**Background**

Wafer fabs on 125 mm lines rinse and dry whole cassettes between wet steps. Floor space is short, and hand-dried wafers carry spots and particles. We need a floor-standing dual spin rinse dryer: two chambers, each spinning one cassette of 25 wafers, rinsing it with deionised water and drying it with warm nitrogen.

**Goals**

- Dry at least 350 wafers an hour with both chambers, each on its own cycle.
- Reach 2,300 rpm, and 1,800 rpm within 10 s.
- The door stays locked while the rotor turns, even if mains or nitrogen fails.
- Only the cassette and clean, soft plastic may touch a wafer.
- Leaked water stops the process and runs to the site's leak drain.

**Constraints**

- At most 650 wide, 850 deep and 1,900 mm high. Chamber centres between 700 and 1,400 mm above the floor, for standing operators.
- At most 220 kg dry; it is rolled into place. Installed, it withstands a 250 N push at its top; the floor may be drilled.
- Service from front and rear only.
- Per chamber: 120 V, 15 A through an IEC 60320 C20 inlet; nitrogen at 2.1 to 2.4 bar, at most 170 l/min; water at 1.7 to 2.1 bar, at most 8.5 l/min.
- Supplies: 3/8 inch tube. Drain: 1-1/4 inch Schedule 40. Exhaust: 1-1/2 inch Schedule 40. Leak drain: 40 mm polypropylene pipe.
- Gas reaching the cassette no hotter than 90 °C.
- No aluminium, brass or lubricant in contact with process water or gas.
- Cleanroom at about 20 °C, three shifts.
- 150 machines a year, at a factory cost of about 30,000 US dollars. Tooling must pay back within two years.

# The design

**Two rotors in 650 mm**

I start from the cycle. A minute of rinsing, ten seconds of purging, 320 s of drying and about a minute for stopping and loading make 450 s. Two cassettes in that time give 400 wafers an hour. One chamber gives 200, so both must run independently, each with its own motor, valves and controller.

A chamber with its bowl, valves and mounts needs a deck 330 wide. Side by side, two decks and 35 of frame and skin at each edge come to 730, over the limit. I stack them. With 500 between them in height, the centres stand 769 and 1,269 above the floor. The controllers go on top, above the water.

A level rotor axis leaves water lying in the bowl. I let the axis fall 10° rearward, so the bowl drains to a trough at its rear, and lean the front to match. More lean costs depth: at 20° the upper motor's tail lies 750 back, against 631 at 10°, and with today's room behind it the machine grows to about 900.

**The spinning cage**

A belt drive would shorten the machine, but it sheds rubber and needs bearings of its own. I put the rotor directly on a 375 W brushless motor. With an estimated loaded inertia of 0.034 kg m², its rated 1.3 N m reaches 1,800 rpm in 0.034 × 188 / 1.3 = 4.9 s. Two seals with a weep hole between them keep water from the motor.

The rotor is a cage of 316L, 216 across in a 246 bowl. Four 14 mm support rods and four 10 mm guide rods are welded between an 8 mm disc and an 8 mm ring. Two more rods keep the wafers in, 1.6 from their edges and sleeved in PTFE. At 2,600 rpm rod and sleeve, 0.54 g/mm at 68 mm from the axis, pull 2.7 N/mm. Over 154 mm that bends the 8 mm rod to about 160 MPa. Annealed 316L has no margin there, so these rods are cold-drawn bar and are screwed in, not welded.

When the door opens, the cassette must stand upright. Hall sensors cannot hold a rotor there. A spring-return air cylinder therefore presses a roller on a heart-shaped cam on the motor's tail, and a slotted disc reports speed and position.

**A door that its own seal locks**

A latch would need an actuator besides the seal. I use an inflatable seal for both jobs. The window's 240 mm plug enters a 247 mm mouth. The seal's fold can roll out 5, across a gap of 3.5 and into a channel 1 deep. A check valve and a normally shut vent valve trap the gas if a supply fails, and the drive brakes without mains. Gas reaches the seal through a hollow hinge pin, so no hose flexes at the door.

**Water and gas**

Eight PVDF nozzles with 1.4 mm orifices spray each cassette. At 2.1 bar, with a discharge coefficient of about 0.5, they pass 7.6 l/min. Eight 1 mm jets admit the drying gas. Heating 140 l/min from 20 to 77 °C takes 2.7 g/s × 1.04 J/gK × 57 K = 160 W, which is just what the heater is rated for. A self-holding cut-out has its probe in the outgoing gas.

Four gas-piloted diaphragm valves sit on one PVDF block in each chamber. Their springs push 92 N when open, and the O-rings drag about 22 N. On a piston of 691 mm² that needs 1.65 bar. I expect 1.8 bar at the lowest supply while drying, so the margin is thin: that pressure has to be measured, and the springs softened if it falls short.

Drain water passes a resistivity probe behind a weir, then runs to a common stack and trap. A drip tray under each chamber leads to a floor pan with two leak sensors.

**What 150 a year allows**

Moulds for large covers would not pay back at this volume. The skins are polypropylene sheet, 15 thick in front and 10 elsewhere, routed and screwed to a welded frame of 25 × 3 stainless square tube. Long panels need room to grow: 1,527 mm between end screws changes by 2.3 mm in 10 K, and 8 mm holes round M5 screws give 1.5 each way. Frame tubes are sawn and drilled. Brackets and controller trays are laser-cut and bent. Bowls are rolled, spun and welded from 316L, then electropolished. Blocks and manifolds are milled, which asks for straight drillings and pockets with rounded corners. Only small repeated pieces get moulds: 2,400 nozzles, as many swirl cores, and 1,200 valve diaphragms a year.

I buy the motors, drives, heaters, solenoids, cylinders, switches, shaft seals, door seals, fittings and castors.

**Getting it together, and apart**

The frame is welded first, then takes castors, feet, motor drives, the lower drain stack, the floor pan and the cable looms. Each bowl gets its manifolds, shaft seals, motor, positioner and balanced rotor on the bench, and is lowered onto four rubber isolators on its base. Trays and chamber units go in from the front, the lower first, and the upper stack is completed between them. Controllers, rear strips and tubes follow, then the skins, the hand valves with their bracket and the doors, and last the electrical and wet tests. For service, a unit's five plugs and two supply tubes come off at the rear, and it leaves through the front. At about 44 kg it needs a hoist, so it has four sling holes.

**Check against the brief**

- Throughput: 400 an hour by the cycle; drying time to be tested.
- Speed: the drive's top speed is 2,600 rpm, and 1,800 takes about 5 s. Cage strength and run-up to be tested.
- Door lock: unlocking waits for an upright rotor and a silent tachometer. The seal's holding force and its behaviour in supply failures are to be tested.
- Wafer contact: met, cassette and PTFE only.
- Leaks: to be tested. The sensors stop both chambers and shut the rinse valves, but a leak ahead of a rinse valve runs to the leak drain until the site's valve is closed. I fit no inlet shut-off; whether the site needs one is still to be asked of the buyer.
- Size: met, at 566 wide with the hand-valve plate, about 780 deep from the screw caps to the nitrogen tubes that hang behind, and 1,690 high. Centres at 769 and 1,269: met.
- Mass: estimated at 170 to 193 kg, to be weighed. On an uneven floor two diagonal castors may carry nearly all of it, up to 97 kg each against a rating of 70. So rolling it into place is missed: the machine needs castors rated for at least 110 kg each, half of the 220 kg allowed. They may stand taller and swing wider, and the feet must then grow and move to suit; the sizes and places of both have to be worked out.
- Push: sideways, met only when anchored; forwards, met when anchored; rearward, not shown and to be tested. Against a sideways push at 170 kg, one floor stud holds (250 × 1.69 − 170 × 9.81 × 0.176) / 0.352 = 370 N. Forwards, two share at most 250 × 1.69 / 0.632 = 670 N. Rearward they hold nothing, being behind the rear feet: the centre of mass must lie 250 × 1.69 / (170 × 9.81) = 0.253 m ahead of those feet. Its place has to be worked out, and the feet moved back if need be. Free-standing, the machine tips at about 175 to 200 N, and on its castors, 350 apart both ways, it can also fall forwards or backwards. It therefore needs bolt-on outriggers on all four sides while it is rolled and until its floor studs hold; their reach and their fixing to the frame have to be worked out.
- Service from front and rear: met. Screwed straight to the frame, the hand-valve plate would miss this, as its screws would be reached from the left side. Two M6 screws therefore hold it from the front to a bracket that stays on the frame.
- Mains: met, about 8.5 A a chamber. The circuit needs a ground-fault interrupter.
- Nitrogen: 140 l/min at the low end of the supply and about 154 at the high end; to be tested.
- Water: 7.6 l/min, to be tested.
- Connections: met, with 3/8 inch tube, 42.2 drain pipe, 48.3 exhaust pipe and 40 mm leak pipe.
- Gas temperature: an estimated 77 °C in normal running, to be tested. The hard case is a heater whose thermostat sticks: with one of 375 W, I estimate that gas would reach 105 °C before the cut-out opened. I therefore fit one of 160 W: by the sum above it takes 140 l/min to 77 °C if it never switches off, and to 89 °C with mains a tenth high, when it gives 194 W. That is close to the limit, so this fault has to be tested at high mains, and drying time too, as the smaller heater warms up more slowly.
- Materials: met. Aluminium and brass meet only the gas that works the door seal and the positioner. The magnetic-fluid shaft seal holds oil, but it lies behind the PTFE seal and the weep hole.
- Cost: not costed, nor is the moulds' payback in two years; both need quotes. Sheet, sawn tube, routed skins and few moulds serve it.
- Three shifts: at 192 cycles a day per chamber, the life of seals, diaphragms and cage welds has yet to be worked out and tested.

One more weakness: within 0.7° of upside down the positioner's roller stalls on the cam's tip, about one stop in 260. The controller then jogs the motor and tries again. That stays open until tests show that the jog always frees it; otherwise the cam's tip must change.

The model that follows doesn't yet have the new castors or the outriggers. Please don't release it for building before both are in.

design.py (build123d, millimetres) builds the pieces and their assembly, and ends with product, the parts list, where each made piece names the folder of its shop programs. Its other words: bodies: what moves as one, the first standing still; joins: how the copies of a body hold; joints: a tree, each at 0 in the pose drawn; after: joints that move first; holds_by: the pair that keeps a setting, or hand, or load; stops: copies that meet at the end of a range; loops: pins that close a linkage; springs: their two ends; order: each copy with the way it comes from, and how far; show: about six seconds of the product at work; comes_out: pulls right out; along: threaded on before the wire is fixed; bends: pressed aside as the other moves; yearly: how many are made in a year; spec: the ratings, loads, sizes and flows of such a product; drives: what moves each axis; tools: tool points with their payload; harnesses: wires and cables with their ends, holds and runs, cut to length. Part 1 of 8:

FILE: design.py
"""Stacked dual spin rinse dryer for cassettes of 125 mm wafers."""

import math

from build123d import *


# ---- Cabinet: x to the right, y to the rear, z up from the floor
WIDTH, DEPTH, HEIGHT = 438, 692, 1690
SKIRT_Z, KNEE_Z = 65, 440
TILT, BAY = 10, 508  # lean of the front, and the pitch of the chambers along it
SIN, COS, TAN = (f(math.radians(TILT)) for f in (math.sin, math.cos, math.tan))
MITRE = math.tan(math.radians(TILT / 2))
BROW_Y, BROW_Z = 2 * BAY * SIN, KNEE_Z + 2 * BAY * COS
FRONT_T, SKIN_T, SHELF_T, EDGE_R = 15, 10, 12, 3
SEAM, KNEE_GAP = 1, 2.5
SINK_D, FRONT_SINK, SKIN_SINK_D, SKIN_SINK = 12, 7, 13, 6
FRONT_HOLE, SKIN_HOLE = 6.5, 8  # the polypropylene floats on its lightly tightened screws, the long skins by 1.5 each way
BASE_SCREW_Z, BAY_SCREW_UP, BROW_SCREW_Z = (110, 391), (49, 459), 1551
SIDE_SCREW_Z = (115, 485, 872, 1260, 1642)
DISPLAY_X, DISPLAY_Z, DISPLAY_W, DISPLAY_H, DISPLAY_R = -61, (1610, 1494), 226, 68, 6.5
POCKET_X, POCKET_DROP, POCKET_W, POCKET_H, POCKET_T, POCKET_SLOT, POCKET_SILL = 135, 28, 145, 58, 9, 4, 8
TONGUE_L, TONGUE_W, TONGUE_H, TONGUE_PLAY = 137, 5, 1, 0.2  # locates a pocket for welding
CARD_W, CARD_H, CARD_T, CARD_SHIFT = 141, 91, 1.5, (0, 13)
NUT_SEAT = {3: 4.2, 4: 5.4, 6: 8.7}  # holes for press nuts and standoffs
CLEAR = {3: 3.4, 4: 4.5, 5: 5.5, 6: 6.6, 8: 9}
PITCH = {3: 0.5, 4: 0.7, 5: 0.8, 6: 1, 8: 1.25, 10: 1, 12: 1.75, 16: 1.5, 20: 1.5, 13.16: 1.337, 20.96: 1.814}
G14, G12 = 13.16, 20.96  # pipe threads G1/4 and G1/2, ISO 228
BONDED_SEALS = {5: (9, 5.7, 1), 10: (16, 10.7, 1.5), G14: (20.6, 13.7, 2), 20: (28, 20.7, 1.5), G12: (28.6, 21.5, 2.5)}  # outside, bore and thickness of the sealing washer for each thread
PANEL_HOLE = 22.5  # IEC 60947-5-1 D22
LINE_D, LINE_BORE = 9.53, 6.35  # 3/8 inch tube
WASHER_T, M4_WASHER_T, LOCK_T, LUG_T = 1, 0.8, 0.5, 0.8  # plain washers, and the earth studs' lock washers and lugs

# ---- Frame of square tube
TUBE, TUBE_WALL, VENT_D = 25, 3, 4
RIVET_NUT_D, RIVET_NUT_L, RIVET_NUT_THREAD = 7, 11, 6
POST_X = WIDTH / 2 - SKIN_T - TUBE / 2
SPAN = 2 * POST_X - TUBE
FRONT_Y = FRONT_T + TUBE / 2
MIDDLE_Y, REAR_Y = BROW_Y + FRONT_Y + TUBE, DEPTH - SKIN_T - TUBE / 2
SILL_Z = 78
POST_Z, POST_TOP = SILL_Z + TUBE, HEIGHT - SKIN_T
CRANK = FRONT_Y * MITRE  # the uprights' centre line turns so far under the skin's corners
FOOT_X, FOOT_Y, FOOT_H, CASTOR_Y, CASTOR_H, WHEEL_D, CASTOR_TRAIL = 176, (110, 600), 90, (180, 530), 64, 50, -18
SOLE_W, SOLE_L, SOLE_T, SOLE_Y = 52, 110, 12, [(foot + castor) / 2 for foot, castor in zip(FOOT_Y, CASTOR_Y)]
ANCHOR_Y, ANCHOR_HOLE, ANCHOR_EDGE = DEPTH + 50, 14, 20
SOLE_Z, SOLE_HOLES = SILL_Z - SOLE_T, [(0, s * (CASTOR_Y[0] - FOOT_Y[0]) / 2) for s in (-1, 1)]
FIX_X, REAR_FIX_X = 90, 140
FLOOR_Y = (FRONT_T + 1, DEPTH - SKIN_T - 1)

# ---- Leak path of polypropylene pipe 40 x 2.3: a tray's drain takes the whole rinse flow at a depth of 7, and 22 l/min before the sill is reached
LEAK_PIPE_D, LEAK_PIPE_BORE, LEAK_HOSE_D, LEAK_HOSE_BORE, LEAK_HOSE_LAP, LEAK_HOSE_R, LEAK_HOSE_BENDS = 40, 35.4, 46, 39.5, 30, 200, (80, 180)
FLOOR_T, PAN_DEPTH, PAN_RIM, PAN_BOSS = 30, 22, 6, 24
STAND_L, STAND_SEAT, STAND_PORT_D, STAND_PORT_Z, STAND_Y = 60, 2, 20, 15, 585
LEAK_OUTLET, LEAK_OUTLET_Z, LEAK_OUTLET_LIP = (-90, 615), 50, 3  # its lip keeps enough water in the pan to wet the sensors
SENSOR_X, SENSOR_REACH, SENSOR_EAR, SENSOR_TOP, SENSOR_TAP = (-125, -155), 22, 3, 12, 15

# ---- Chamber unit: origin in the door's face on the rotor's axis, x to the right, y up the slope, z out of the door
AXIS_X, AXIS_UP = 5, 334
DOOR_LEFT, DOOR_RIGHT, DOOR_TOP, DOOR_BOTTOM, DOOR_NOSE = -133, 139, 144, -155, 73
DOOR_T, DOOR_GAP, DOOR_R, BREAK = 20, 3, 5, 1
SIGHT_D, BEVEL, WINDOW_SQUARE, M4_SINK_D, WINDOW_SINK = 178, 12, 152.4, 8, 4.5
HINGE_X, HINGE_Z, DOOR_SWING = DOOR_LEFT + DOOR_T / 2, -DOOR_T / 2, 108
BLOCK_W, BLOCK_H, BLOCK_T, BLOCK_GAP, BLOCK_SINK_D, BLOCK_SINK = 31, 51, 21, 2, 10, 6
BLOCK_Y = (DOOR_TOP - BLOCK_H / 2, DOOR_BOTTOM + BLOCK_H / 2)
BLOCK_SCREW_X, BLOCK_SCREW_PITCH = 10.5, 31
KNUCKLE_TOP, KNUCKLE_BOTTOM = DOOR_TOP - BLOCK_H - BLOCK_GAP, DOOR_BOTTOM + BLOCK_H + BLOCK_GAP
PIN_D, PIN_HOLE, PIN_SEAT, PIN_IN_DOOR, PIN_HOLE_L, PIN_IN_BLOCK = 6, 6.1, 5.9, 12, 14, 16
# The hollow pin, of bar aged to H1150, down from the shoulder that the door stands on: body with an O-ring, gas port, a thinner tail whose O-ring passes the port untouched, thread M6
PIN_BORE, PIN_BORE_L, PIN_BODY_D, PIN_BODY, PIN_PORT, PIN_L, PIN_SLOT, JAM_L = 8, 24, 7.95, 23, 13, 37, 1.2, 12
PIN_TAIL_BORE, PIN_TAIL_D, PIN_STEP = 7, 6.95, 14.5
PIN_RINGS, PIN_GROOVE_W = [(7, 4.5), (6 - PIN_PORT, 6.4), (-6 - PIN_PORT, 5.4)], 1.5  # level and root of the grooves for a cord of 1
RING_LEAD, RING_LEAD_ANGLE = 0.4, 60  # width and included angle of the cones that lead these rings into their bores
PIN_WAIST, PIN_RELIEF, PIN_WAYS = (6, 5), (4.5, 2), (2.5, 2)  # diameter and width; diameters of the gas ways along and across
FEED_X, FEED_Y, FEED_D, FEED_PORT, FEED_SEAT, FEED_PLUG_L, FEED_JET = -90, -55, 4, 3, (7.2, 1.2), 7, (4, 16.5)  # the seal gas passes from the door into the window
HANDLE_X, HANDLE_W, HANDLE_H, HANDLE_L, HANDLE_PITCH, HANDLE_SINK = 129, 14, 18, 136, 90, 6
HANDLE_R, HANDLE_BEVEL, HOLLOW_W, HOLLOW_H, HANDLE_TAP = 2, 3, 2.5, 13, 8
BUTTON_X, BUTTON_Y, BUTTON_HOLE, BUTTON_STROKE = 130, 130, 34, 3
REED_AT, MAGNET_SEAT, MAGNET_PLUG = (122, 66), (6.1, 5), (6, 2)
WINDOW_D, WINDOW_T, WINDOW_TAP, GROOVE_D, GROOVE_FROM, GROOVE_W = 240, 18, 11, 225, 3, 12  # the plug swings into the mouth with 2.3 to spare, of which heat takes 1.4
SEAL_WALL, SEAL_R, FOLD_W, FOLD_DEPTH, SEAL_STEM, SEAL_STEM_BORE = 1, 1.9, 4, 5, (4.4, 5), 2  # the stem's diameter and length
MOUTH_D, MOUTH_L, CHANNEL_W, CHANNEL_DEPTH = 247, 20, 6, 1  # the bowl's mouth and the seal's channel in it, cut after welding
SEAL_Z = -DOOR_T - GROOVE_FROM - GROOVE_W / 2

# ---- Bowl
PLATE_T, PLATE_W, PLATE_TOP, PLATE_BOTTOM, PLATE_LIP, PLATE_BEND = 5, 356, 152, -205, 30, 6  # it sways on the isolators, 6 or more from the frame
BOWL_BORE, BOWL_WALL, MOUTH_Z, SHELL_END = 246, 3, -BLOCK_T, -228
BOWL_R, WELD_PLAY = BOWL_BORE / 2 + BOWL_WALL, 0.2
SLING_D, PLATE_SLINGS, MOUNT_SLINGS = 14, [(s * 146 - AXIS_X, 90) for s in (-1, 1)], [(-92, 20), (92, 20)]  # a chamber unit is hoisted by these four holes
BACK_T, BACK_DEPTH, BACK_COVE = 4, 10, 8
BOSS_D, BOSS_LIP_D, BOSS_Z, BOSS_TAP, THROAT_D = 150, 166, -254, 10.5, 43
MANIFOLD_L, MANIFOLD_W, MANIFOLD_Z = 162, 36, -131
WATER_ANGLE, GAS_ANGLE, DRAIN_ANGLE = 65, 130, 270
PAD_R, PAD_TAP, GASKET_T, GASKET_SET = 135, 6, 2, 1.7
MANIFOLD_R = PAD_R + GASKET_SET
JETS, JET_PITCH, JET_HOLE = 8, 17, 13
GAS_JET, GAS_JET_FEED, PURGE_ORIFICE = 1, (3, 9), 0.8  # the jets pass 140 l/min at 1.5 bar, the low purge's orifice 15 l/min at 2.2 bar
MANIFOLD_ORIFICE = 2  # holds the water manifold's purge to 90 l/min, which leaves 1.95 of 2.1 bar at the supply pressure switch
NOZZLE_D, NOZZLE_THREAD, NOZZLE_TOP, NOZZLE_TIP, ORIFICE, SPRAY_ANGLE = 10, 8, 7, BOWL_BORE / 2 - MANIFOLD_R, 1.4, 80
SWIRL_D, SWIRL_L, SWIRL_SLOT, SWIRL_ANGLE, SWIRL_Z = 4, 2, 1.2, 40, NOZZLE_TIP + 6.5
JET_Y = [(k - (JETS - 1) / 2) * JET_PITCH for k in range(JETS)]
MANIFOLD_SCREWS = [(x, y) for x in (-13, 13) for y in (-60, 0, 60)]
WATER_H, WATER_BORE_H, GALLERY_D, PORT_TAP, PORT_SHORT = 23, 13, 8.5, 10, 1
STEM_D, STEM_TIP_D, STEM_GAP = 1.8, 1.2, 0.3  # the swirl core's stem ends so far under the gallery's roof
GAS_H, GAS_BORE_H, GAS_BORE_D, GAS_BORE_L, GAS_INLET_Y = 39, 18, 18, 152, 50
# The gas winds along the heater's spiral fin and takes up 3.2 W/K: with the sheath at its thermostat's 105 C, 140 l/min leave at 77 C and draw 160 W
HEATER_THREAD, SHEATH_D, SHEATH_L, FIN_D, FIN_T, FIN_PITCH, FIN_TURNS, FIN_FROM = 20, 9.5, 142, 17.8, 1, 6, 16, -135
HEATER_TAP, HEATER_STUD, GAS_DROP_Y, GAS_DROP_D, PLENUM_W, PLENUM_L, PLENUM_H = 13, 12, -66, 8.5, 9, 143, 6
CUTOUT_THREAD, CUTOUT_TAP, CUTOUT_STUD, CUTOUT_PROBE, CUTOUT_C = 10, 9, 8, (5, 32), 90  # all the heated gas passes along the cut-out's probe, which stands in the drop
TROUGH_Y, TROUGH_L, TROUGH_W, TROUGH_WALL, TROUGH_R, TROUGH_FLOOR, TROUGH_WAY, OUTLET_R = 37, 116, 44, 6, 163, 158, 21.5, 147
OUTLET_D, OUTLET_WALL, OUTLET_L, TROUGH_SEAT = 25.4, 1.6, 88, 4  # the tube butts on a shoulder so deep in the trough's wall
OUTLET_Z = MANIFOLD_Z - TROUGH_Y - TROUGH_L / 2 + TROUGH_SEAT

# ---- Rotor and its load
TOP_RPM = 2600
ROTOR_D, RING_Z, RING_T, RING_BORE, DISC_Z, DISC_T = 216, -52, 8, 182, -208, 8
HUB_D, HUB_T, NOSE_D, NOSE_H, BOLT_SINK_D, BOLT_SINK = 90, 8, 30, 7, 15, 3
ROD_L = RING_Z - DISC_Z + DISC_T
WAFER_D, WAFER_T, WAFER_FLAT, WAFER_DROP = 125, 0.625, 42.5, 2.5  # SEMI M1
SLOTS, SLOT_PITCH, SLOT_FIRST, SLOT_W, CASSETTE_L = 25, 4.76, 14.53, 1.7, 143  # SEMI E1
STOP_X, STOP_D, STOP_H, TENON_D = 61, 10, 5, 6
SUPPORT_D, SUPPORTS = 14, [(-68, 48), (68, 48), (-40.5, -83.5), (40.5, -83.5)]
LEAD_IN, LEAD_L, TONGUE_GAP = 3, 9, 5  # the support rods' noses lead the cassette in, and the ring stands back from it and from the wafers
GUIDE_D, GUIDE_BEND, GUIDE_LEG, GUIDES = 10, 15, 27, [(x, y) for x in (-73.5, 73.5) for y in (-20, 20)]
RETAINER_D, SLEEVE_D, RETAINER_X, RETAINER_GAP = 8, 12, 31, 1.6
RETAINER_SEAT, RETAINER_TAP = (8.1, 4), 9.5  # diameter and depth of a retaining rod's seat in the disc
SLEEVE_BORE, SLEEVE_END, SLEEVE_LEAD = 7.9, 1.5, (1.5, 6)  # a sleeve ends so far short of the ring, to grow when hot; depth and length of its taper
RETAINER_Y = math.sqrt((WAFER_D / 2 + RETAINER_GAP + SLEEVE_D / 2) ** 2 - RETAINER_X**2) - WAFER_DROP
RETAINERS = [(-RETAINER_X, RETAINER_Y), (RETAINER_X, RETAINER_Y)]
ARCH_W, ARCH_TOP, RING_SILL = 26, 88, SUPPORTS[2][1] + SUPPORT_D / 2 - LEAD_IN
RING_BALANCE = [(-28, 88), (28, 88)]  # these holes, the sill and the disc's holes balance the loaded rotor in two planes
BALANCE_D, BALANCE_R, BALANCE_ANGLES = 16, 93, (222, 263, 277, 318)
DRIVE_PINS = [(-30, 0), (34, 0)]  # unequal, so that the rotor goes on one way only
DRIVE_PIN_SEAT, DRIVE_PIN_HOLE = 5.98, (6.1, 13)  # the rotor hangs on nose and pins until it is bolted

# ---- Drive
DRIVE_Z, DRIVE_T, SLEEVE_L = DISC_Z - DISC_T - HUB_T, 8, 24
SHAFT_D, SHAFT_L, KEY_W, KEY_L, KEY_Z, KEY_SEAT = 19, 55, 6, 20, 42, 3.5
HUB_GROOVE, KEYWAY_H = (18, 20.7, 1.6), 2.8  # radii and depth of the O-ring's groove; DIN 6885
LIP_D, LIP_T, SPIGOT_H, FERRO_D, FERRO_T, FERRO_AT = 47, 7, 2, 55, 12, 8
CIRCLIP_D, CIRCLIP_T, CIRCLIP_GROOVE, CIRCLIP_Z = 58, 2, 2.15, -FERRO_AT - FERRO_T  # DIN 472
ADAPTER_BORE, SPIGOT_PLAY, WEEP_D, WEEP_ANGLE = 34, 0.06, 5, 250
ADAPTER_T, MOUNT_T, MOUNT_W, MOUNT_TOP, MOUNT_BOTTOM, MOUNT_SCREW_Y, MOUNT_TAP = 16, 15, 220, 80, -115, (-20, -60, -100), 15
MOUNT_Z = BOSS_Z - ADAPTER_T
MOTOR_Z = MOUNT_Z - MOUNT_T
PILOT_D, MOTOR_CIRCLE, MOTOR_L, TAIL_CIRCLE, TAIL_D, TAIL_L = 110, 130, 167, 80, 14, 40  # pilot and circle of IEC 60072 flange FF130
MOTOR_FLANGE, TAIL_FLAT, TAIL_END, SHAFT_TAP, TAIL_TAP, CASE_TAP = 12, TAIL_D / 2 - 1, -MOTOR_L - TAIL_L - 0.8, 19, 12, 10
TAIL_Z = MOTOR_Z - MOTOR_L
MOTOR_PILOT_H, SHOULDER_Z = 3, 4  # from the flange: the shaft's shoulder stands proud of the pilot, so that the spacer turns clear of the case
SPACER_L = DRIVE_Z - DRIVE_T - SLEEVE_L - MOTOR_Z - SHOULDER_Z

# ---- Rotor stop positioner and tachometer: z from the motor's rear face
BRACKET_T, BRACKET_BEND, LEVER_Z, LEVER_T, CAM_Z, CAM_T, CAM_HUB_D, CAM_HUB_L = 3, 4, -19, 6, -23, 8, 26, 10
CAM_THROW, CLEFT_R, CAM_TIP_R, CAM_SCREW_L, ROLLER_D, ROLLER_W, ROLLER_HOME = 4.5, 6, 1, 6, 16, 5, 25
WEIGHT_D, WEIGHT_T, WEIGHT_THROW, WEIGHT_SCREW_L, WEIGHT_Z = 50, 8, 8, 12, CAM_Z + CAM_HUB_L
ROLLER_ARM, PISTON_ARM, STROKE, PIVOT_D, PIVOT_FOOT_D, PIVOT_BORE = 55, 60, 23, 8, 14, 5.2  # the roller seats 2 before the piston would
SWING = math.degrees(math.atan(STROKE / 2 / PISTON_ARM))
PIVOT = (-ROLLER_ARM * math.cos(math.radians(SWING)), ROLLER_HOME + ROLLER_ARM * math.sin(math.radians(SWING)))
CLEVIS = (PIVOT[0] - PISTON_ARM, PIVOT[1] - STROKE / 2)
CYLINDER_BORE, CYLINDER_STROKE, CYLINDER_ROD, CYLINDER_FORCE = 25, 25, 10, 90
CYLINDER_W, CYLINDER_H, CYLINDER_L, CYLINDER_NOSE, CLEVIS_W, CYLINDER_SCREWS = 50, 32, 55, 18, 12, [(-19, -26), (19, -52)]
TACHO_D, TACHO_T, TACHO_SLOTS, TACHO_SLOT, INDEX_D = 64, 1, 30, (4, 3), 4
TACHO_X, TACHO_LEDGE_Y, TACHO_BOARD, TACHO_SCREWS = -16, -46, (82, 20), [(-36, 0), (36, 6)]  # the ledge lies to the left, where it sways clear of the exhaust elbow
TACHO_Z, TACHO_WASHER_T, TACHO_LOCK_T = -TAIL_L - TACHO_T / 2, 1.5, 0.6
STANDOFF_H, BOARD_T, BEAM_H = 8, 1.6, 12
INDEX_R = -TACHO_LEDGE_Y - STANDOFF_H - BOARD_T - BEAM_H
BARRIER_X = (-TACHO_X - INDEX_R * math.tan(3 * math.tau / TACHO_SLOTS), -TACHO_X)  # on the board: the first beam counts the slots, the second finds the index hole when the rotor is upright

# ---- Deck: origin on the shelf under the window's centre, axes as the cabinet's
DECK_DROP, BASE_W, BASE_L, BASE_T, SHELF_NOSE = 284, 330, 448, 10, 30
TRAY_T, TRAY_H, TRAY_SILL, TRAY_RIM, TRAY_MOAT, TRAY_R, TRAY_STOP = 21, 14, 7, 8, 4, 10.5, BASE_L + 1
SUMP_DEPTH, SUMP_Y, SUMP_ARMS, TRAY_DRAIN, SCUPPER, SCUPPER_D = 14, (55, 360), (140, 240), (0, 390), (-5, 270), 30
BEARER_Y = (20, 430)
DECK_SCREWS = [(s * x, y) for x, y in zip((FIX_X, REAR_FIX_X), BEARER_Y) for s in (-1, 1)]  # x from the cabinet's middle
ISOLATOR_X, ISOLATOR_Y, ISOLATOR_D, ISOLATOR_H = 135, (35, 380), 40, 30
CRADLE_T, CRADLE_BEND, CRADLE_FOOT, CRADLE_TAB, CRADLE_Y, TAB_X, TAB_Y = 3, 4, 50, 35, (10, 405), 24, (-173, -193)
CRADLE_EARTH = (385, 64)
CRADLE_Z = BASE_T + ISOLATOR_H
PORT_H = 14
PILOT_Y, PILOT_L, PILOT_W, PILOT_H, PILOT_PORT_H, PILOT_OFFSET = 75, 200, 30, 42, 31, 6
PILOT_WAYS, SOLENOID_TAP, BARB_TAP = (2.5, 2), 5.5, 8  # diameters of a solenoid's supply and return
SOLENOID_RINGS, SOLENOID_GROOVE = {"Inner solenoid O-ring": 6, "Outer solenoid O-ring": 15}, (1.4, 0.75)  # bores of the rings in a solenoid's foot; width and depth of their grooves
SOLENOID_X = [(k - 2.5) * 26 for k in range(6)]  # door seal, dry, low purge, manifold purge, rinse, positioner
PILOT_SCREWS = [(-84, -10), (84, -10)]
BOX_AT, BOX_L, BOX_W, BOX_H, BOX_WALL, BOX_REAR = (35, 380), 130, 90, 95, 10, 16
LEDGE_H, LEDGE_W, WEIR_H, WEIR_X, WEIR_T, BOX_R = 59, 3, 36, -5, 6, 10.5
BOX_SCREWS, BOX_SINK = [(x, y) for x in (-58, 58) for y in (-38, 38)], 6
BOX_OUTLET, BOX_PROBE, BOX_SOCKET, BOX_TAP, LID_T, SCREEN_T = (30, 34), (-32, 22), 14, 10, 10, 1.5
FOAM_T, FOAM_SET = 3, 2
HOSE_D, HOSE_LAP, HOSE_BEND_Z, HOSE_END_Y, SPIGOT_L, SPIGOT_BORE, SPIGOT_COLLAR = 32, 20, -320, 330, 27, 20, (30, 4)
HOSE_H = DECK_DROP + HOSE_BEND_Z * SIN - OUTLET_R * COS
LOCK_AT, LOCK_L, LOCK_W, LOCK_H, LOCK_PORTS, LOCK_SCREWS = (-20, 30), 60, 32, 28, [(-15, 0), (6, 0)], [(-24, -11), (24, 11)]  # ports of the check valve and the vent valve
FITTING_L, BARB_L, BARB_THREAD, PURGE_CHECK_L, SEAL_CHECK_L = 26, 12, 7.5, 34, 26
SOLENOID_STUD, SWITCH_STUD, PROBE_STUD = 4, 10, 16

# ---- Process valves: four gas-piloted diaphragm valves on one block, z from its top face
VALVE_NAMES = ("dry valve", "low purge valve", "purge valve", "rinse valve")
VALVE_Y, PAIR_X, VALVE_PITCH, VALVE_W, VALVE_H, VALVE_LIFT = 185, 59.5, 47, 54, 30, 2  # a pair on each side of the drain trough, where a key reaches their screws
VALVE_X, VALVE_L = [pair * PAIR_X + s * VALVE_PITCH / 2 for pair in (-1, 1) for s in (-1, 1)], 2 * (PAIR_X + VALVE_PITCH)
VALVE_SCREWS, VALVE_SINK, VALVE_CIRCLE, VALVE_TAP = [(-PAIR_X, -21), (PAIR_X, -21), (0, 21)], 3, 39, 7.5
SEAT_D, SEAT_Z, SEAT_LIP_D, SEAT_LIP_H, WELL_D, DROP_D, DROP_Y = 7, -7.5, 8, 1, 26, 6.5, 9.5
RECESS_D, RECESS_Z, DIAPHRAGM_T, DIAPHRAGM_SET = 32, -3.5, 1, 0.8
BACKING_D, CONVOLUTION_H, BEAD_SEATS, BEAD_DEPTH, BEAD_W, BEAD_H = 18, 3, (10, 28), 1.2, 1.3, 1.4  # the diaphragm rolls between stem and backing; its beads are hooked behind these two diameters
CLAMP_Z = RECESS_Z + DIAPHRAGM_SET
NECK_Z = CLAMP_Z + BEAD_DEPTH
POPPET_FACE, POPPET_CONE, POPPET_NECK, POPPET_THREAD, POPPET_STUD, POPPET_RELIEF = 9, 2, 6.2, 5, 13, (3.9, 2)
ACTUATOR_D, ACTUATOR_H, ACTUATOR_BORE, ACTUATOR_FLOOR, ACTUATOR_PLAY = 46, 29.5, 32, 12.5, 0.15
STEM_BORE, LEAK_ROOM_Z, LEAK_Z, LEAK_D = 12, 4, 2.5, 2
VALVE_PILOT_Z, VALVE_PILOT_TAP, VALVE_PILOT_L, VALVE_PILOT_FLAT, VALVE_PILOT_WAY = 8, 7, 10, (10, 1), (13.5, 2)  # the barb's spot face: diameter, depth; the way up to the piston: radius, diameter
PISTON_Z, PISTON_TOP = 13.5, 26
PISTON_RINGS = [(7.5, 9.4, 2), (17, 28.5, 2.7)]  # level, root and width of the grooves for O-rings 9 x 1.5 and 28 x 2
COVER_T, COVER_DOME, COVER_VENT = 4, (30, 5.5), 3
# The spring gives 79 N shut and 92 N open (510 MPa), against 42 N of 2.4 bar on the diaphragm and about 22 N of the O-rings' drag; 1.4 bar of pilot gas cracks a valve, 1.65 bar opens it fully
SPRING_D, SPRING_WIRE, SPRING_COILS, SPRING_FREE, SPRING_L, SPRING_Z, SPRING_SEAT = 22, 2.2, 4, 32, 20, 16, 23

# ---- Drain stack, Schedule 40 pipe of 1-1/4 and 1-1/2 inch (ASTM D1785)
PIPE_D, PIPE_BORE, EXHAUST_D, EXHAUST_BORE, SOCKET_WALL = 42.2, 35, 48.3, 40.9, 4.5
TEE_STOP, TEE_END, ELBOW_STOP, ELBOW_END = 22, 54, 26, 58
GROMMET_D, BRANCH_FLOAT, BRANCH_IN, BRANCH_LEAD = 56, 2.4, 18, (1.5, 4)  # a branch may lie so far off the middle of the drain box's grommet
BRANCH_Y = BOX_AT[1] + BOX_W / 2 - BRANCH_IN
STACK_X, STACK_Y = AXIS_X + BOX_AT[0] + BOX_OUTLET[0], REAR_Y - TUBE / 2 - PIPE_D / 2
TRAP_Z, TRAP_R, TRAP_FALL, TRAP_OUT, VENT_RISE, STUB_END, STRAP_PITCH, STRAP_DROP = 300, 38, 85, 270, 130, 735, 68, 40

# ---- Rear
STRIP_T, STRIP_BELOW, STRIP_ABOVE, STRIP_SCREW_Z, UTILITY_Z = 3, 38, 56, (-24, 42), 28
FILTER_X, WATER_X, MAINS_X, MAINS_PITCH, EARTH_X, BEEPER_Z, BEEPER_L = -165, 168, -45, 42, 5, -14, 18
REAR_INSET, LOUVRE = 30, (120, 6.5, 16, 6)  # slot length, width, pitch, count
MOTOR_DRIVE_Y, MOTOR_DRIVE_HOLES, MOTOR_DRIVE_PLUG = 350, (190, 100), (87, 50)  # pitches of its screws, up and along; the mouths of its headers, behind its middle and off its flange
MOTOR_DRIVE_FLANGE, INLET_FLANGE, STRAP_T = 3, 3, 2

# ---- Controller: origin behind the middle of its window, axes as the cabinet's
BEZEL_W, BEZEL_H, BEZEL_T, BEZEL_SCREW_Z, BEZEL_TAP, ROCKER_WALL = 232, 72, 10, (-24, 3), 7.5, 2
LENS_AT, LENS_W, LENS_H, LENS_T = (-14, 17), 190, 24, 2
KEY_X, KEY_Y, ROCKER_AT, READOUT_X = (-19, 6, 26, 50, 70), -12, (96, 7), (-80, -14, 52)
TOUCH_W, TOUCH_H, KEYPAD_T, KEYPAD_TAIL_Y = 18, 19, 0.8, -29
CASE_T, CASE_L, LID_LIP, LID_SCREW_Y = 1.5, 320, 16, (60, 250)
DISPLAY_BOARD, DISPLAY_BOARD_Y, DISPLAY_SCREWS = (188, 58), 3, [(x, -20) for x in (-100, -14, 72)]
BOARDS = {"Logic board": (-58, 135, 100, 150), "Relay board": (58, 185, 90, 110), "Power supply": (58, 80, 101.6, 50.8)}  # x, y, width, length
SUPPLY_HOLES = (95.25, 44.45)  # pitches of the 4 x 2 inch open-frame format
BOARD_INSET, CASE_SCREWS = 4, [(0, 40), (0, 225)]
FUSE_AMPS, POLE_PITCH = {"Drive fuse holder": 7, "Fuse holder": 8}, 7.62  # the second fuse is the heaters'; pitch of the mains headers
# Middles of the connectors, from the middle of each board
PLUGS = {"Logic board": {"supply": (36, -55), "display": (-20, -64), "relays": (42, 8), "chamber": (-14, 62), "drive": (26, 62)},
         "Relay board": {"heaters": (-21, 42), "drive": (0, 42), "mains": (26, 42), "drive fuse": (26, 26), "heater fuse": (26, 10), "supply": (32.5, -36), "logic": (-24, -44)},
         "Display board": {"logic": (-42, -18), "keypad": (40, -3)},
         "Tachometer board": {"logic": (-24, 4)}}
RACK_X, RACK_NOSE, RACK_SCREW_X = (-183, 110), 200, (-168, FIX_X)
RACK_NOTCH = (-152, 30), 565  # the looms rise through it; it is open to the rear, so that an unplugged controller is drawn out with its shelf

# ---- What holds and joins the wiring
TIE_SLOT, TIE_WEB, WIDE_WEB = (3, 6), 4, 14  # a cable tie passes two slots in a sheet, round the web between them; a wide web keeps a bundle off their edges
TIE_MOUNT_T, TIE_MOUNT_H, TIE_MOUNT_REACH = 3, 6.5, 10  # a tie mount's foot, the height of its bridge, and the bridge's distance from the screw
TAB_L, TAB_T = 7, {2.8: 0.5, 4.8: 0.8, 6.3: 0.8}  # quick-connect tabs, IEC 61210: length, and thickness by width
DSUBS, DSUB_MOUTH, DSUB_BACK = {9: (25, 20), 25: (47, 42)}, 6, 5  # IEC 60807-3: pitch of the screws and length of the cut-out; how far a socket stands out of its panel, and into it
DSUB_CUT_OUT, DSUB_PITCH, DSUB_ROWS = 11.4, 2.77, 2.84
ROUND_SOCKETS = {8: (8, 11, 10, 7), 12: (16, 19, 14, 9)}  # M8 and M12 panel sockets, IEC 61076-2: thread, spanner size, height of the mouth, depth of the plug
ROUND_BACK, PANEL_PLAY = 8, 0.3  # a round socket's thread is so long; its hole is so much wider
GLAND_D, GLAND_L, GLAND_THREAD, HEATER_CABLE_D, MOTOR_CABLE_D = 12, 22, 8, 5.7, 9
# The cabinet's channel has a lane for each loom; signals lie to the left, mains to the right
DUCT_X, DUCT_W, DUCT_H, DUCT_T, DUCT_Z = -104, 88, 14, 1.5, (255, 1558)
SIGNAL_LANES, POWER_LANES = (-11, -28), (28, 11)  # from the channel's middle: upper and lower chamber
TIE_OVER_DECK, TIE_UNDER_CASE, TIE_BOTTOM = (-35, 90, 215, 340), 80, (275, 365)  # heights of its rows of ties
SPINE_X, SPINE_W, SPINE_T, SPINE_Z, MOTOR_LANES = 134, 40, 2, (395, 1120), (11, -11)  # the motor cables have a strip of their own, on the other side
CROSSING_Y, CROSSING_W, CROSSING_T = 536, 44, 2  # a bar behind the drives bears the cables that change sides
CROSSING_TIES = {"mains": ((-15, 65), -13), "control": ((-30, 50), 0), "motor": ((50, -30), 13)}
DRIVE_HEADERS = {"mains": (-52, 3, 5.08), "control": (-24, 4, 3.81), "hall": (6, 5, 3.81), "motor": (36, 4, 5.08)}  # place along a drive, ways, pitch
DRIVE_TIES, DRIVE_TIE_Y, DRIVE_PLATE = {"mains": -52, "control": -24, "motor": 21}, 138, (42, 1.5)  # on its screen plate: the level of that, and its thickness
# A controller's rear wall: x and z of its sockets and fuses; the studs of their earth wires stand on the floor under them
REAR_WALL = {"Chamber socket": (-76, 8), "Drive control socket": (-26, 8), "Heater outlet": (8, -6), "Drive outlet": (38, -6),
             "Fuse holder": (34, 21), "Drive fuse holder": (58, 21), "Controller inlet": (90, 2)}
TRAY_EARTHS, SWITCH_TIES = [(x, CASE_L - 28) for x in (-8, 22, 72)], [(75, 8), (180, 8)]  # y and z of the ties on its right wall
INLET_CUT_OUT, INLET_BACK, INLET_PINS = (32.5, 24.5, 1), 22, {"L": (-6.5, -4), "N": (6.5, -4), "PE": (0, 4)}  # IEC 60320 C20
FUSE_BACK, ROCKER_BACK, BUTTON_BACK, SWITCH_BACK, REED_L, PROBE_L = 36, 11, 42, 36, 28, 34  # where the tabs or sockets of these units begin
SUPPLY_HEADERS, SUPPLY_MOUTH = {"mains": (44.5, 3), "output": (-44.5, 4)}, 11  # JST VH: x and ways; the level of their mouths
STRIP_EARTHS = [(-EARTH_X, UTILITY_Z + z) for z in (8, -10)]  # for the inlet's earth wire, and for the controller's
# A chamber unit's socket bracket, as the deck's axes: the sockets face the rear, and a roof keeps drips off their wires
SOCKET_X, SOCKET_Y, SOCKET_W, SOCKET_T, SOCKET_FOOT, SOCKET_ROOF = -71, 392, 62, 2, 22, (62, 88)  # the roof's length, and the level of its underside
SOCKETS = {"Unit socket": (0, 72), "Leak socket": (-17, 42), "Beeper socket": (17, 42)}
SOCKET_SCREWS = [(SOCKET_X + s * 19, SOCKET_Y + 14) for s in (-1, 1)]
RAIL_T, RAIL_Y, RAIL_TIE_X = 1.5, (-32, -13), [(n - 1.5) * 52 for n in range(4)]  # the tie rail in front of the solenoids, from the pilot manifold's middle
SOLENOID_H, COIL_SOCKET = 32, (5, 2)  # a solenoid's socket lies so far off its axis, and stands so high
# The heaters' terminals, shut in and high on the outside of the left cradle: x to the front, y up
HEATER_BOX_AT, HEATER_BOX_SIZE, HEATER_BOX_H, HEATER_BOX_WALL, HEATER_BOX_EAR, HEATER_BOX_POST = (320, 137), 90, 34, 2.5, 3, 9
HEATER_BOX_EARS, ENTRY_PITCH, ENTRY_H, CLAMP_PITCH, CLAMP_W = [(35, 52), (-35, -52)], 24, 18, 6, 18
HEATER_WAYS = ("L_CUT_OUT", "L_FLOW", "L_GAS", "PE", "PE", "L_CUT_OUT", "N", "PE", "L_GAS", "L_BLANKET", "N")  # from the bottom; bridges join the ways of a net
HEATER_BOX_SCREWS = [(HEATER_BOX_AT[0] - x, HEATER_BOX_AT[1] + y) for x, y in HEATER_BOX_EARS]
GROMMET_AT, GROMMET_HOLE = (-25, 315), 12  # in the left cradle's foot
CRADLE_MOUNT_AT = (42, 106)  # a tie mount keeps the door seal's tube off that cradle's edge
LEAD_CLIP_AT, LEAD_CLIP_T, LEAD_CLIP_TAP = (30, 27), 1.6, 7.5  # on the gas manifold's side
CLIP_BORES, CLIP_WALL = {"Lead clip": HEATER_CABLE_D, "Bundle clip": 12}, 1.2  # for one of the heaters' cables, and for three

# ---- Nitrogen hand valves: x as the cabinet's, y up the slope from the knee, z out of the front
WING_W, WING_H, WING_T, WING_R, WING_UP, WING_Z, WING_LIP, WING_PITCH = 128, 298, 3, 25, 662, -8, 32, 240
WING_FLANGE, WING_SCREW_X = 30, 18  # the plate is screwed from the front to the flange of its bracket
HAND_X, HAND_PITCH, HAND_AXIS_Z, HAND_REACH, HAND_TEE, LINK_IN, HAND_HOLE = -286, 137, -22, 40, 24, 12, 20.5


# ---- Places that others are measured from
X, Y, Z = Vector(1, 0, 0), Vector(0, 1, 0), Vector(0, 0, 1)
UPRIGHT = Rot(90, 0, 0)  # a flat piece stands with its face to the front
SLOPE = Pos(0, 0, KNEE_Z) * Rot(90 - TILT, 0, 0)
UNITS = [SLOPE * Pos(AXIS_X, AXIS_UP + up) for up in (BAY, 0)]  # upper, lower
DECKS = [Pos(unit.position - Z * DECK_DROP) for unit in UNITS]
DECK_Y, DECK_Z = [deck.position.Y for deck in DECKS], [deck.position.Z for deck in DECKS]
RAIL_Z = [z - TRAY_T - TUBE / 2 for z in DECK_Z]
FLOOR_Z = POST_Z + FLOOR_T
STAND_Z = FLOOR_Z - PAN_DEPTH - STAND_SEAT
MOTOR_DRIVE_Z, BEARER_FACE = RAIL_Z[1] - MOTOR_DRIVE_HOLES[0] / 2, REAR_Y - TUBE / 2
STRAP_Z = [z - STRAP_DROP for z in RAIL_Z]
RAIL_START = [(FRONT_T + TUBE) / COS + (z - KNEE_Z) * TAN for z in RAIL_Z]
CONTROLLERS = [Pos(DISPLAY_X, BROW_Y + FRONT_T + 0.5, z) for z in DISPLAY_Z]
POCKET_AT = [(POCKET_X, z - BROW_Z - POCKET_DROP) for z in DISPLAY_Z]
RACK_Z = [z - BEZEL_H / 2 - CASE_T for z in DISPLAY_Z]
TEE_Z = [z + BASE_T + BOX_OUTLET[1] for z in DECK_Z]
EXHAUST_Z = TEE_Z[0] + VENT_RISE
REAR_PANELS = [(SILL_Z + SEAM, DECK_Z[1] - STRIP_BELOW - SEAM), (DECK_Z[1] + STRIP_ABOVE + SEAM, DECK_Z[0] - STRIP_BELOW - SEAM), (DECK_Z[0] + STRIP_ABOVE + SEAM, POST_TOP)]
REAR_SCREW_Z = [(max(low, POST_Z + 10) + REAR_INSET, high - 2 * REAR_INSET) for low, high in REAR_PANELS]
WING = SLOPE * Pos(-WIDTH / 2, WING_UP, WING_Z)
WING_SCREW_UP = (WING_UP - WING_PITCH / 2, WING_UP + WING_PITCH / 2)
HAND_VALVES = [SLOPE * Pos(HAND_X, WING_UP + s * HAND_PITCH / 2, WING_Z) for s in (1, -1)]


# ---- Features, used inside BuildPart
ON_BASE = (Align.CENTER, Align.CENTER, Align.MIN)
CUT = Mode.SUBTRACT

def polar(radius, angle):
    return radius * math.cos(math.radians(angle)), radius * math.sin(math.radians(angle))


def bolt_circle(diameter, start):
    return [polar(diameter / 2, start + 90 * k) for k in range(4)]


def at_z(points, z):
    return [(x, y, z) for x, y in points]


def corners(width, length, inset):
    return [(sx * (width / 2 - inset), sy * (length / 2 - inset)) for sx in (-1, 1) for sy in (-1, 1)]


def on_deck(y, z):
    """The deck's y and z of a point of the chamber unit."""
    return y * SIN - z * COS, DECK_DROP + y * COS + z * SIN


def boss(points, along, diameter, length, mode=Mode.ADD):
    with Locations(*[Plane(Vector(p), z_dir=along) for p in points]):
        Cylinder(diameter / 2, length, align=ON_BASE, mode=mode)


def drill(points, along, diameter, depth):
    boss(points, along, diameter, depth, CUT)


def pointed(points, along, diameter, depth, angle=118):
    """Holes that end in the drill's point."""
    drill(points, along, diameter, depth)
    with Locations(*[Plane(Vector(p) + along * depth, z_dir=along) for p in points]):
        Cone(diameter / 2, 0, diameter / 2 / math.tan(math.radians(angle / 2)), align=ON_BASE, mode=CUT)


def core(size):
    """The drill for a thread."""
    return {G14: 11.8, G12: 19}.get(size, round(size - PITCH[size], 1))


def tap(points, along, size, depth):
    """Blind tapped holes: the thread, and the core hole two pitches further."""
    drill(points, along, size, depth)
    drill(points, along, core(size), depth + 2 * PITCH[size])


def sink(points, along, size, through, diameter, depth):
    """Counterbored clearance holes."""
    drill(points, along, CLEAR[size], through)
    drill(points, along, diameter, depth)


def lead_in(points, along, diameter, width=BREAK, angle=90):
    """Chamfers the mouths of holes."""
    with Locations(*[Plane(Vector(p), z_dir=along) for p in points]):
        Cone(diameter / 2 + width, diameter / 2 - width, 2 * width / math.tan(math.radians(angle / 2)), align=ON_BASE, mode=CUT)


def block(x, y, z, mode=Mode.ADD):
    """A box between two values of each axis."""
    with Locations((sum(x) / 2, sum(y) / 2, sum(z) / 2)):
        Box(abs(x[1] - x[0]), abs(y[1] - y[0]), abs(z[1] - z[0]), mode=mode)


def outline(points):
    """A face through corners (x, y) or (x, y, radius)."""
    face = Face(Wire.make_polygon([p[:2] for p in points]))
    for x, y, *radius in points:
        if radius:
            face = face.fillet_2d(radius[0], [face.vertices().sort_by_distance((x, y, 0))[0]])
    return face


def oblong(x, y, width, length, *radius):
    return outline([(x + sx * width / 2, y + sy * length / 2, *radius) for sx, sy in ((-1, -1), (1, -1), (1, 1), (-1, 1))])


def spanning(x, y, radius):
    """The sizes of an oblong between two values of each axis."""
    return sum(x) / 2, sum(y) / 2, abs(x[1] - x[0]), abs(y[1] - y[0]), radius


def hexagon(flats):
    return outline([polar(flats / math.sqrt(3), 60 * k) for k in range(6)])


def folded(points, thickness, radius=None):
    """The section of sheet bent along a middle line; the inside radius is one thickness unless it is given."""
    points = [Vector(p) for p in points]
    ways = [(b - a).normalized() for a, b in zip(points, points[1:])]
    sides = []
    for side in (1, -1):
        row = []
        for point, a, b in zip(points, [ways[0], *ways], [*ways, ways[-1]]):
            corner = point + Z.cross(a + b) * (side * thickness / 2 / (1 + a.dot(b)))
            turn = a.cross(b).Z * side
            row.append((corner.X, corner.Y) if abs(turn) < 1e-6 else (corner.X, corner.Y, (radius or thickness) + thickness * (turn < 0)))
        sides += row[::side]
    return outline(sides)


def prism(face, start, end, plane=Plane.XY, mode=Mode.ADD):
    """A sketch on a plane, extruded between two distances from it."""
    extrude(plane.offset(start) * face, abs(end - start), dir=plane.z_dir * math.copysign(1, end - start), mode=mode)


def turned(profile, mode=Mode.ADD):
    """A profile (radius, z), revolved about z."""
    revolve(Plane.XZ * outline(profile), Axis.Z, mode=mode)


def groove(z, root, width):
    """A groove round z, open to the outside."""
    turned([(root / 2, z - width / 2), (root, z - width / 2), (root, z + width / 2), (root / 2, z + width / 2)], CUT)


def lying(at, along, off):
    """A place on a face where wires lie: y runs along them, z points off the face."""
    return Location(Plane(Vector(at), x_dir=along.cross(off), z_dir=off))


def tie_slots(places, thickness, web=TIE_WEB):
    for place in places:
        for s in (-1, 1):
            prism(oblong(s * (web + TIE_SLOT[0]) / 2, 0, *TIE_SLOT, 1), 0, -thickness, Plane(place), CUT)


def tab_pair(pitch):
    return {"1": (0, -pitch / 2), "2": (0, pitch / 2)}


def tabs(places, width, root, way):
    """Quick-connect tabs that stand on the level root, up (1) or down (-1)."""
    for x, y in places.values():
        prism(oblong(x, y, width, TAB_T[width]), root, root + way * TAB_L)


def top_face(part):
    return part.faces().filter_by(Plane.XY).sort_by(Axis.Z)[-1]


def round_tube(outside, bore, length):
    with BuildPart() as p:
        boss([(0, 0)], Z, outside, length)
        drill([(0, 0)], Z, bore, length)
    return p.part


# ---- Where cable ties hold the wiring, each in its piece's own axes
TIE_ROWS = sorted([*TIE_BOTTOM, *[round(z + over) for z in DECK_Z for over in TIE_OVER_DECK], *[z - TIE_UNDER_CASE for z in DISPLAY_Z]], reverse=True)
SIGNAL_TIES, POWER_TIES, MOTOR_TIES = ([{z: lying((x, z, t), Y, Z) for z in rows} for x, rows in zip(lanes, both)] for lanes, t, *both in (
    (SIGNAL_LANES, DUCT_T, TIE_ROWS, TIE_ROWS[1:]), (POWER_LANES, DUCT_T, TIE_ROWS[:-1], TIE_ROWS[1:-2]), (MOTOR_LANES, SPINE_T, TIE_ROWS[4:-2], TIE_ROWS[8:-2])))
BAR_TIES = {cable: [lying((x, y, CROSSING_T), X, Z) for x in places] for cable, (places, y) in CROSSING_TIES.items()}
PLATE_TIES = {cable: lying((x, DRIVE_TIE_Y, DRIVE_PLATE[0]), Y, Z) for cable, x in DRIVE_TIES.items()}
WALL_TIES = [lying((BEZEL_W / 2, y, z), Y, -X) for y, z in SWITCH_TIES]
ROOF_TIE = lying((SOCKET_X, SOCKET_Y - SOCKET_ROOF[0] + 10, SOCKET_ROOF[1]), Y, -Z)
LEFT_TIES, RIGHT_TIE = [lying((0, y, 116), Y, X) for y in (225, 130)], lying((0, 70, 98), Z, -X)
RAIL_TIES = [lying((x, sum(RAIL_Y) / 2 - 1.5, RAIL_T), X, Z) for x in RAIL_TIE_X]
TACHO_TIE = lying((-73, -24, -BRACKET_T), Y, -Z)
# Tie mounts, by their screws
FRONT_MOUNTS = [lying((146, y, -PLATE_T), -Y, -Z) for y in (-70, 0, 62)]
MOTOR_MOUNTS = [lying((s * 48, 66, -MOUNT_T), X, -Z) for s in (1, -1)]
BASE_MOUNTS = [*[lying((-45, y, BASE_T), Y, Z) for y in (345, 430)], lying((108, 104, BASE_T), -Y, Z)]
BUNDLE_CLIP = lying((-MOUNT_W / 2, 15, -MOUNT_T / 2), Y, -X)


# ---- Frame: every tube lies along z from 0
def square_tube(length, start=0, end=0, front=(), rear=(), across=()):
    """Mitres lean about x. Holes for rivet nuts at the given heights: in the -y wall, in the +y wall, through both x walls."""
    with BuildPart() as p:
        with BuildSketch(Plane.XY.offset(-TUBE)):
            RectangleRounded(TUBE, TUBE, TUBE_WALL)
            Rectangle(TUBE - 2 * TUBE_WALL, TUBE - 2 * TUBE_WALL, mode=CUT)
        extrude(amount=length + 2 * TUBE)
        split(bisect_by=Plane(Rot(-start, 0, 0)), keep=Keep.TOP)
        split(bisect_by=Plane(Pos(0, 0, length) * Rot(-end, 0, 0)), keep=Keep.BOTTOM)
        for heights, way, depth in ((front, Y, TUBE_WALL), (rear, -Y, TUBE_WALL), (across, X, TUBE)):
            if heights:
                drill([Z * z - way * (TUBE / 2) for z in heights], way, RIVET_NUT_D, depth)
        if not (front or rear or across):
            drill([(0, TUBE / 2, length / 2)], -Y, VENT_D, TUBE_WALL)
    return p.part


def make_bottom_rail():
    return square_tube(DEPTH - SKIN_T - FRONT_T)


def make_foot_plate():
    with BuildPart() as p:
        prism(oblong(0, 0, SOLE_W, SOLE_L, 6), 0, SOLE_T)
        drill(SOLE_HOLES, Z, 12, SOLE_T)
    return p.part


def make_anchor_plate():
    """A rear foot plate. It reaches out behind the skin, where the floor is drilled through it."""
    hole = ANCHOR_Y - SOLE_Y[1]
    front, rear = -SOLE_L / 2, hole + ANCHOR_EDGE
    with BuildPart() as p:
        prism(oblong(0, (front + rear) / 2, SOLE_W, rear - front, 6), 0, SOLE_T)
        drill(SOLE_HOLES, Z, 12, SOLE_T)
        drill([(0, hole)], Z, ANCHOR_HOLE, SOLE_T)
    return p.part


def make_middle_post():
    return square_tube(POST_TOP - POST_Z, across=[z - POST_Z for z in SIDE_SCREW_Z])


def make_rear_post():
    rear = [z for pair in REAR_SCREW_Z for z in pair] + [deck + z for deck in DECK_Z for z in STRIP_SCREW_Z]
    return square_tube(POST_TOP - POST_Z, rear=[z - POST_Z for z in rear], across=[z - POST_Z for z in SIDE_SCREW_Z])


def make_base_upright():
    return square_tube(KNEE_Z - CRANK - POST_Z, end=TILT / 2, front=[z - POST_Z for z in BASE_SCREW_Z])


def make_sloped_upright():
    front = [bay + up - CRANK for bay in (0, BAY) for up in BAY_SCREW_UP]
    return square_tube(2 * BAY, -TILT / 2, -TILT / 2, front=front, across=[up - CRANK for up in WING_SCREW_UP])


def make_top_upright():
    return square_tube(POST_TOP - BROW_Z + CRANK, start=TILT / 2, front=[BROW_SCREW_Z - BROW_Z + CRANK])


def make_side_rail():
    return square_tube(REAR_Y - MIDDLE_Y - TUBE)


def make_drive_rail():
    return square_tube(REAR_Y - MIDDLE_Y - TUBE, front=[CROSSING_Y - MIDDLE_Y - TUBE / 2], across=[MOTOR_DRIVE_Y + s * MOTOR_DRIVE_HOLES[1] / 2 - MIDDLE_Y - TUBE / 2 for s in (-1, 1)])


def make_upper_front_rail():
    return square_tube(MIDDLE_Y - TUBE / 2 - RAIL_START[0], start=TILT)


def make_lower_front_rail():
    return square_tube(MIDDLE_Y - TUBE / 2 - RAIL_START[1], start=TILT)


def make_cross_tube():
    return square_tube(SPAN, rear=[SPAN / 2 - FIX_X, SPAN / 2 + FIX_X])


def make_rear_bearer():
    return square_tube(SPAN, rear=[SPAN / 2 - REAR_FIX_X, SPAN / 2 + REAR_FIX_X])


def make_stack_bearer():
    return square_tube(SPAN, rear=[SPAN / 2 + x for x in (DUCT_X, STACK_X - STRAP_PITCH / 2, STACK_X + STRAP_PITCH / 2, SPINE_X)])


def make_rack_bearer():
    return square_tube(SPAN, rear=[SPAN / 2 + x for x in RACK_SCREW_X], across=[SPAN / 2 + DUCT_X])


# ---- Skins: the outer face is z = 0
def front_panel(low, high, screws):
    """The blank of a front panel, with its edges rounded and its screw holes."""
    with BuildPart() as p:
        block((-WIDTH / 2, WIDTH / 2), (low, high), (-FRONT_T, 0))
        fillet(top_face(p).edges(), EDGE_R)
        for hole in ((FRONT_HOLE, FRONT_T), (SINK_D, FRONT_SINK)):
            drill([(s * POST_X, y) for s in (-1, 1) for y in screws], -Z, *hole)
    return p.part


def make_base_panel():
    return front_panel(0, KNEE_Z - KNEE_GAP - SKIRT_Z, [z - SKIRT_Z for z in BASE_SCREW_Z])


def door_outline(gap):
    left, right, top, bottom = DOOR_LEFT - gap, DOOR_RIGHT + gap, DOOR_TOP + gap, DOOR_BOTTOM - gap
    nose, heel, r = DOOR_NOSE + gap * math.tan(math.pi / 8), DOOR_T / 2 + gap, DOOR_R + gap
    return outline([(left, bottom, heel), (right + bottom + nose, bottom, r), (right, -nose, r), (right, nose, r), (right - top + nose, top, r), (left, top, heel)])


def make_chamber_panel():
    with BuildPart() as p:
        add(front_panel(SEAM / 2, BAY - SEAM / 2, BAY_SCREW_UP))
        prism(Pos(AXIS_X, AXIS_UP) * door_outline(DOOR_GAP), 0, -FRONT_T, mode=CUT)
        drill([(AXIS_X + BUTTON_X, AXIS_UP + s * BUTTON_Y, 0) for s in (-1, 1)], -Z, BUTTON_HOLE, FRONT_T)
        fillet([e for wire in top_face(p).inner_wires() if wire.length > 4 * SINK_D for e in wire.edges()], EDGE_R)
    return p.part


def tongue_shape(play=0):
    return oblong(0, POCKET_SILL / 2, TONGUE_L + play, TONGUE_W + play, 2.4 + play / 2)


def make_controller_panel():
    with BuildPart() as p:
        add(front_panel(SEAM / 2, HEIGHT - BROW_Z, [BROW_SCREW_Z - BROW_Z]))
        for z in DISPLAY_Z:
            prism(oblong(DISPLAY_X, z - BROW_Z, DISPLAY_W, DISPLAY_H, DISPLAY_R), 0, -FRONT_T, mode=CUT)
        fillet([e for wire in top_face(p).inner_wires() if wire.length > 4 * SINK_D for e in wire.edges()], EDGE_R)
        for at in POCKET_AT:
            prism(Pos(*at) * tongue_shape(TONGUE_PLAY), 0, -TONGUE_H - TONGUE_PLAY, mode=CUT)
    return p.part


def skin_holes(points):
    """Wide holes, counterbored for a screw and its washer."""
    drill(points, -Z, SKIN_HOLE, SKIN_T)
    drill(points, -Z, SKIN_SINK_D, SKIN_SINK)


def side_panel(hand):
    """The piece's x runs rearward on the right side (hand 1), and forward on the left."""
    drop = FRONT_T * MITRE
    shape = [(FRONT_T, SKIRT_Z), (DEPTH, SKIRT_Z), (DEPTH, HEIGHT), (BROW_Y + FRONT_T, HEIGHT), (BROW_Y + FRONT_T, BROW_Z - drop), (FRONT_T, KNEE_Z - drop)]
    with BuildPart() as p:
        prism(outline([(hand * y, z) for y, z in shape]), 0, -SKIN_T)
        chamfer(top_face(p).edges(), BREAK)
        skin_holes([(hand * y, z, 0) for y in (MIDDLE_Y, REAR_Y) for z in SIDE_SCREW_Z])
    return p.part


def make_right_panel():
    return side_panel(1)


def make_left_panel():
    wing_screws = [(SLOPE * Pos(0, up, -FRONT_Y)).position for up in WING_SCREW_UP]
    with BuildPart() as p:
        add(side_panel(-1))
        drill([(-at.Y, at.Z, 0) for at in wing_screws], -Z, SKIN_HOLE, SKIN_T)
    return p.part


TOP_SCREWS = [(s * FIX_X, y) for s in (-1, 1) for y in (MIDDLE_Y, REAR_Y)]
FLOOR_SCREWS = [(s * FIX_X, y) for s in (-1, 1) for y in (FRONT_Y, REAR_Y)]
RACK_SCREWS, RACK_BEARER_Z = [(FIX_X, MIDDLE_Y), *[(x, REAR_Y) for x in RACK_SCREW_X]], [z - SHELF_T - TUBE / 2 for z in RACK_Z]
DUCT_SCREWS, SPINE_SCREWS, CROSSING_SCREWS = [(0, z) for z in STRAP_Z + RACK_BEARER_Z], [(0, z) for z in STRAP_Z], [(s * POST_X, 0) for s in (-1, 1)]
INNER = (SKIN_T + SEAM - WIDTH / 2, WIDTH / 2 - SKIN_T - SEAM)
WELL_X, WELL_Y = [AXIS_X + s * (BASE_W / 2 + TRAY_MOAT) for s in (-1, 1)], (TRAY_RIM - SHELF_NOSE, TRAY_STOP)
TRAY_WELL, TRAY_MOUTH = spanning(WELL_X, WELL_Y, TRAY_R), spanning(WELL_X, (-SHELF_NOSE - TRAY_R, 0), TRAY_R)
TRAY_SUMP = [spanning(WELL_X, SUMP_Y, TRAY_R)] + [spanning((-w / 2, w / 2), (end, root - s * TRAY_R), TRAY_R) for s, w, end, root in zip((-1, 1), SUMP_ARMS, WELL_Y, SUMP_Y)]
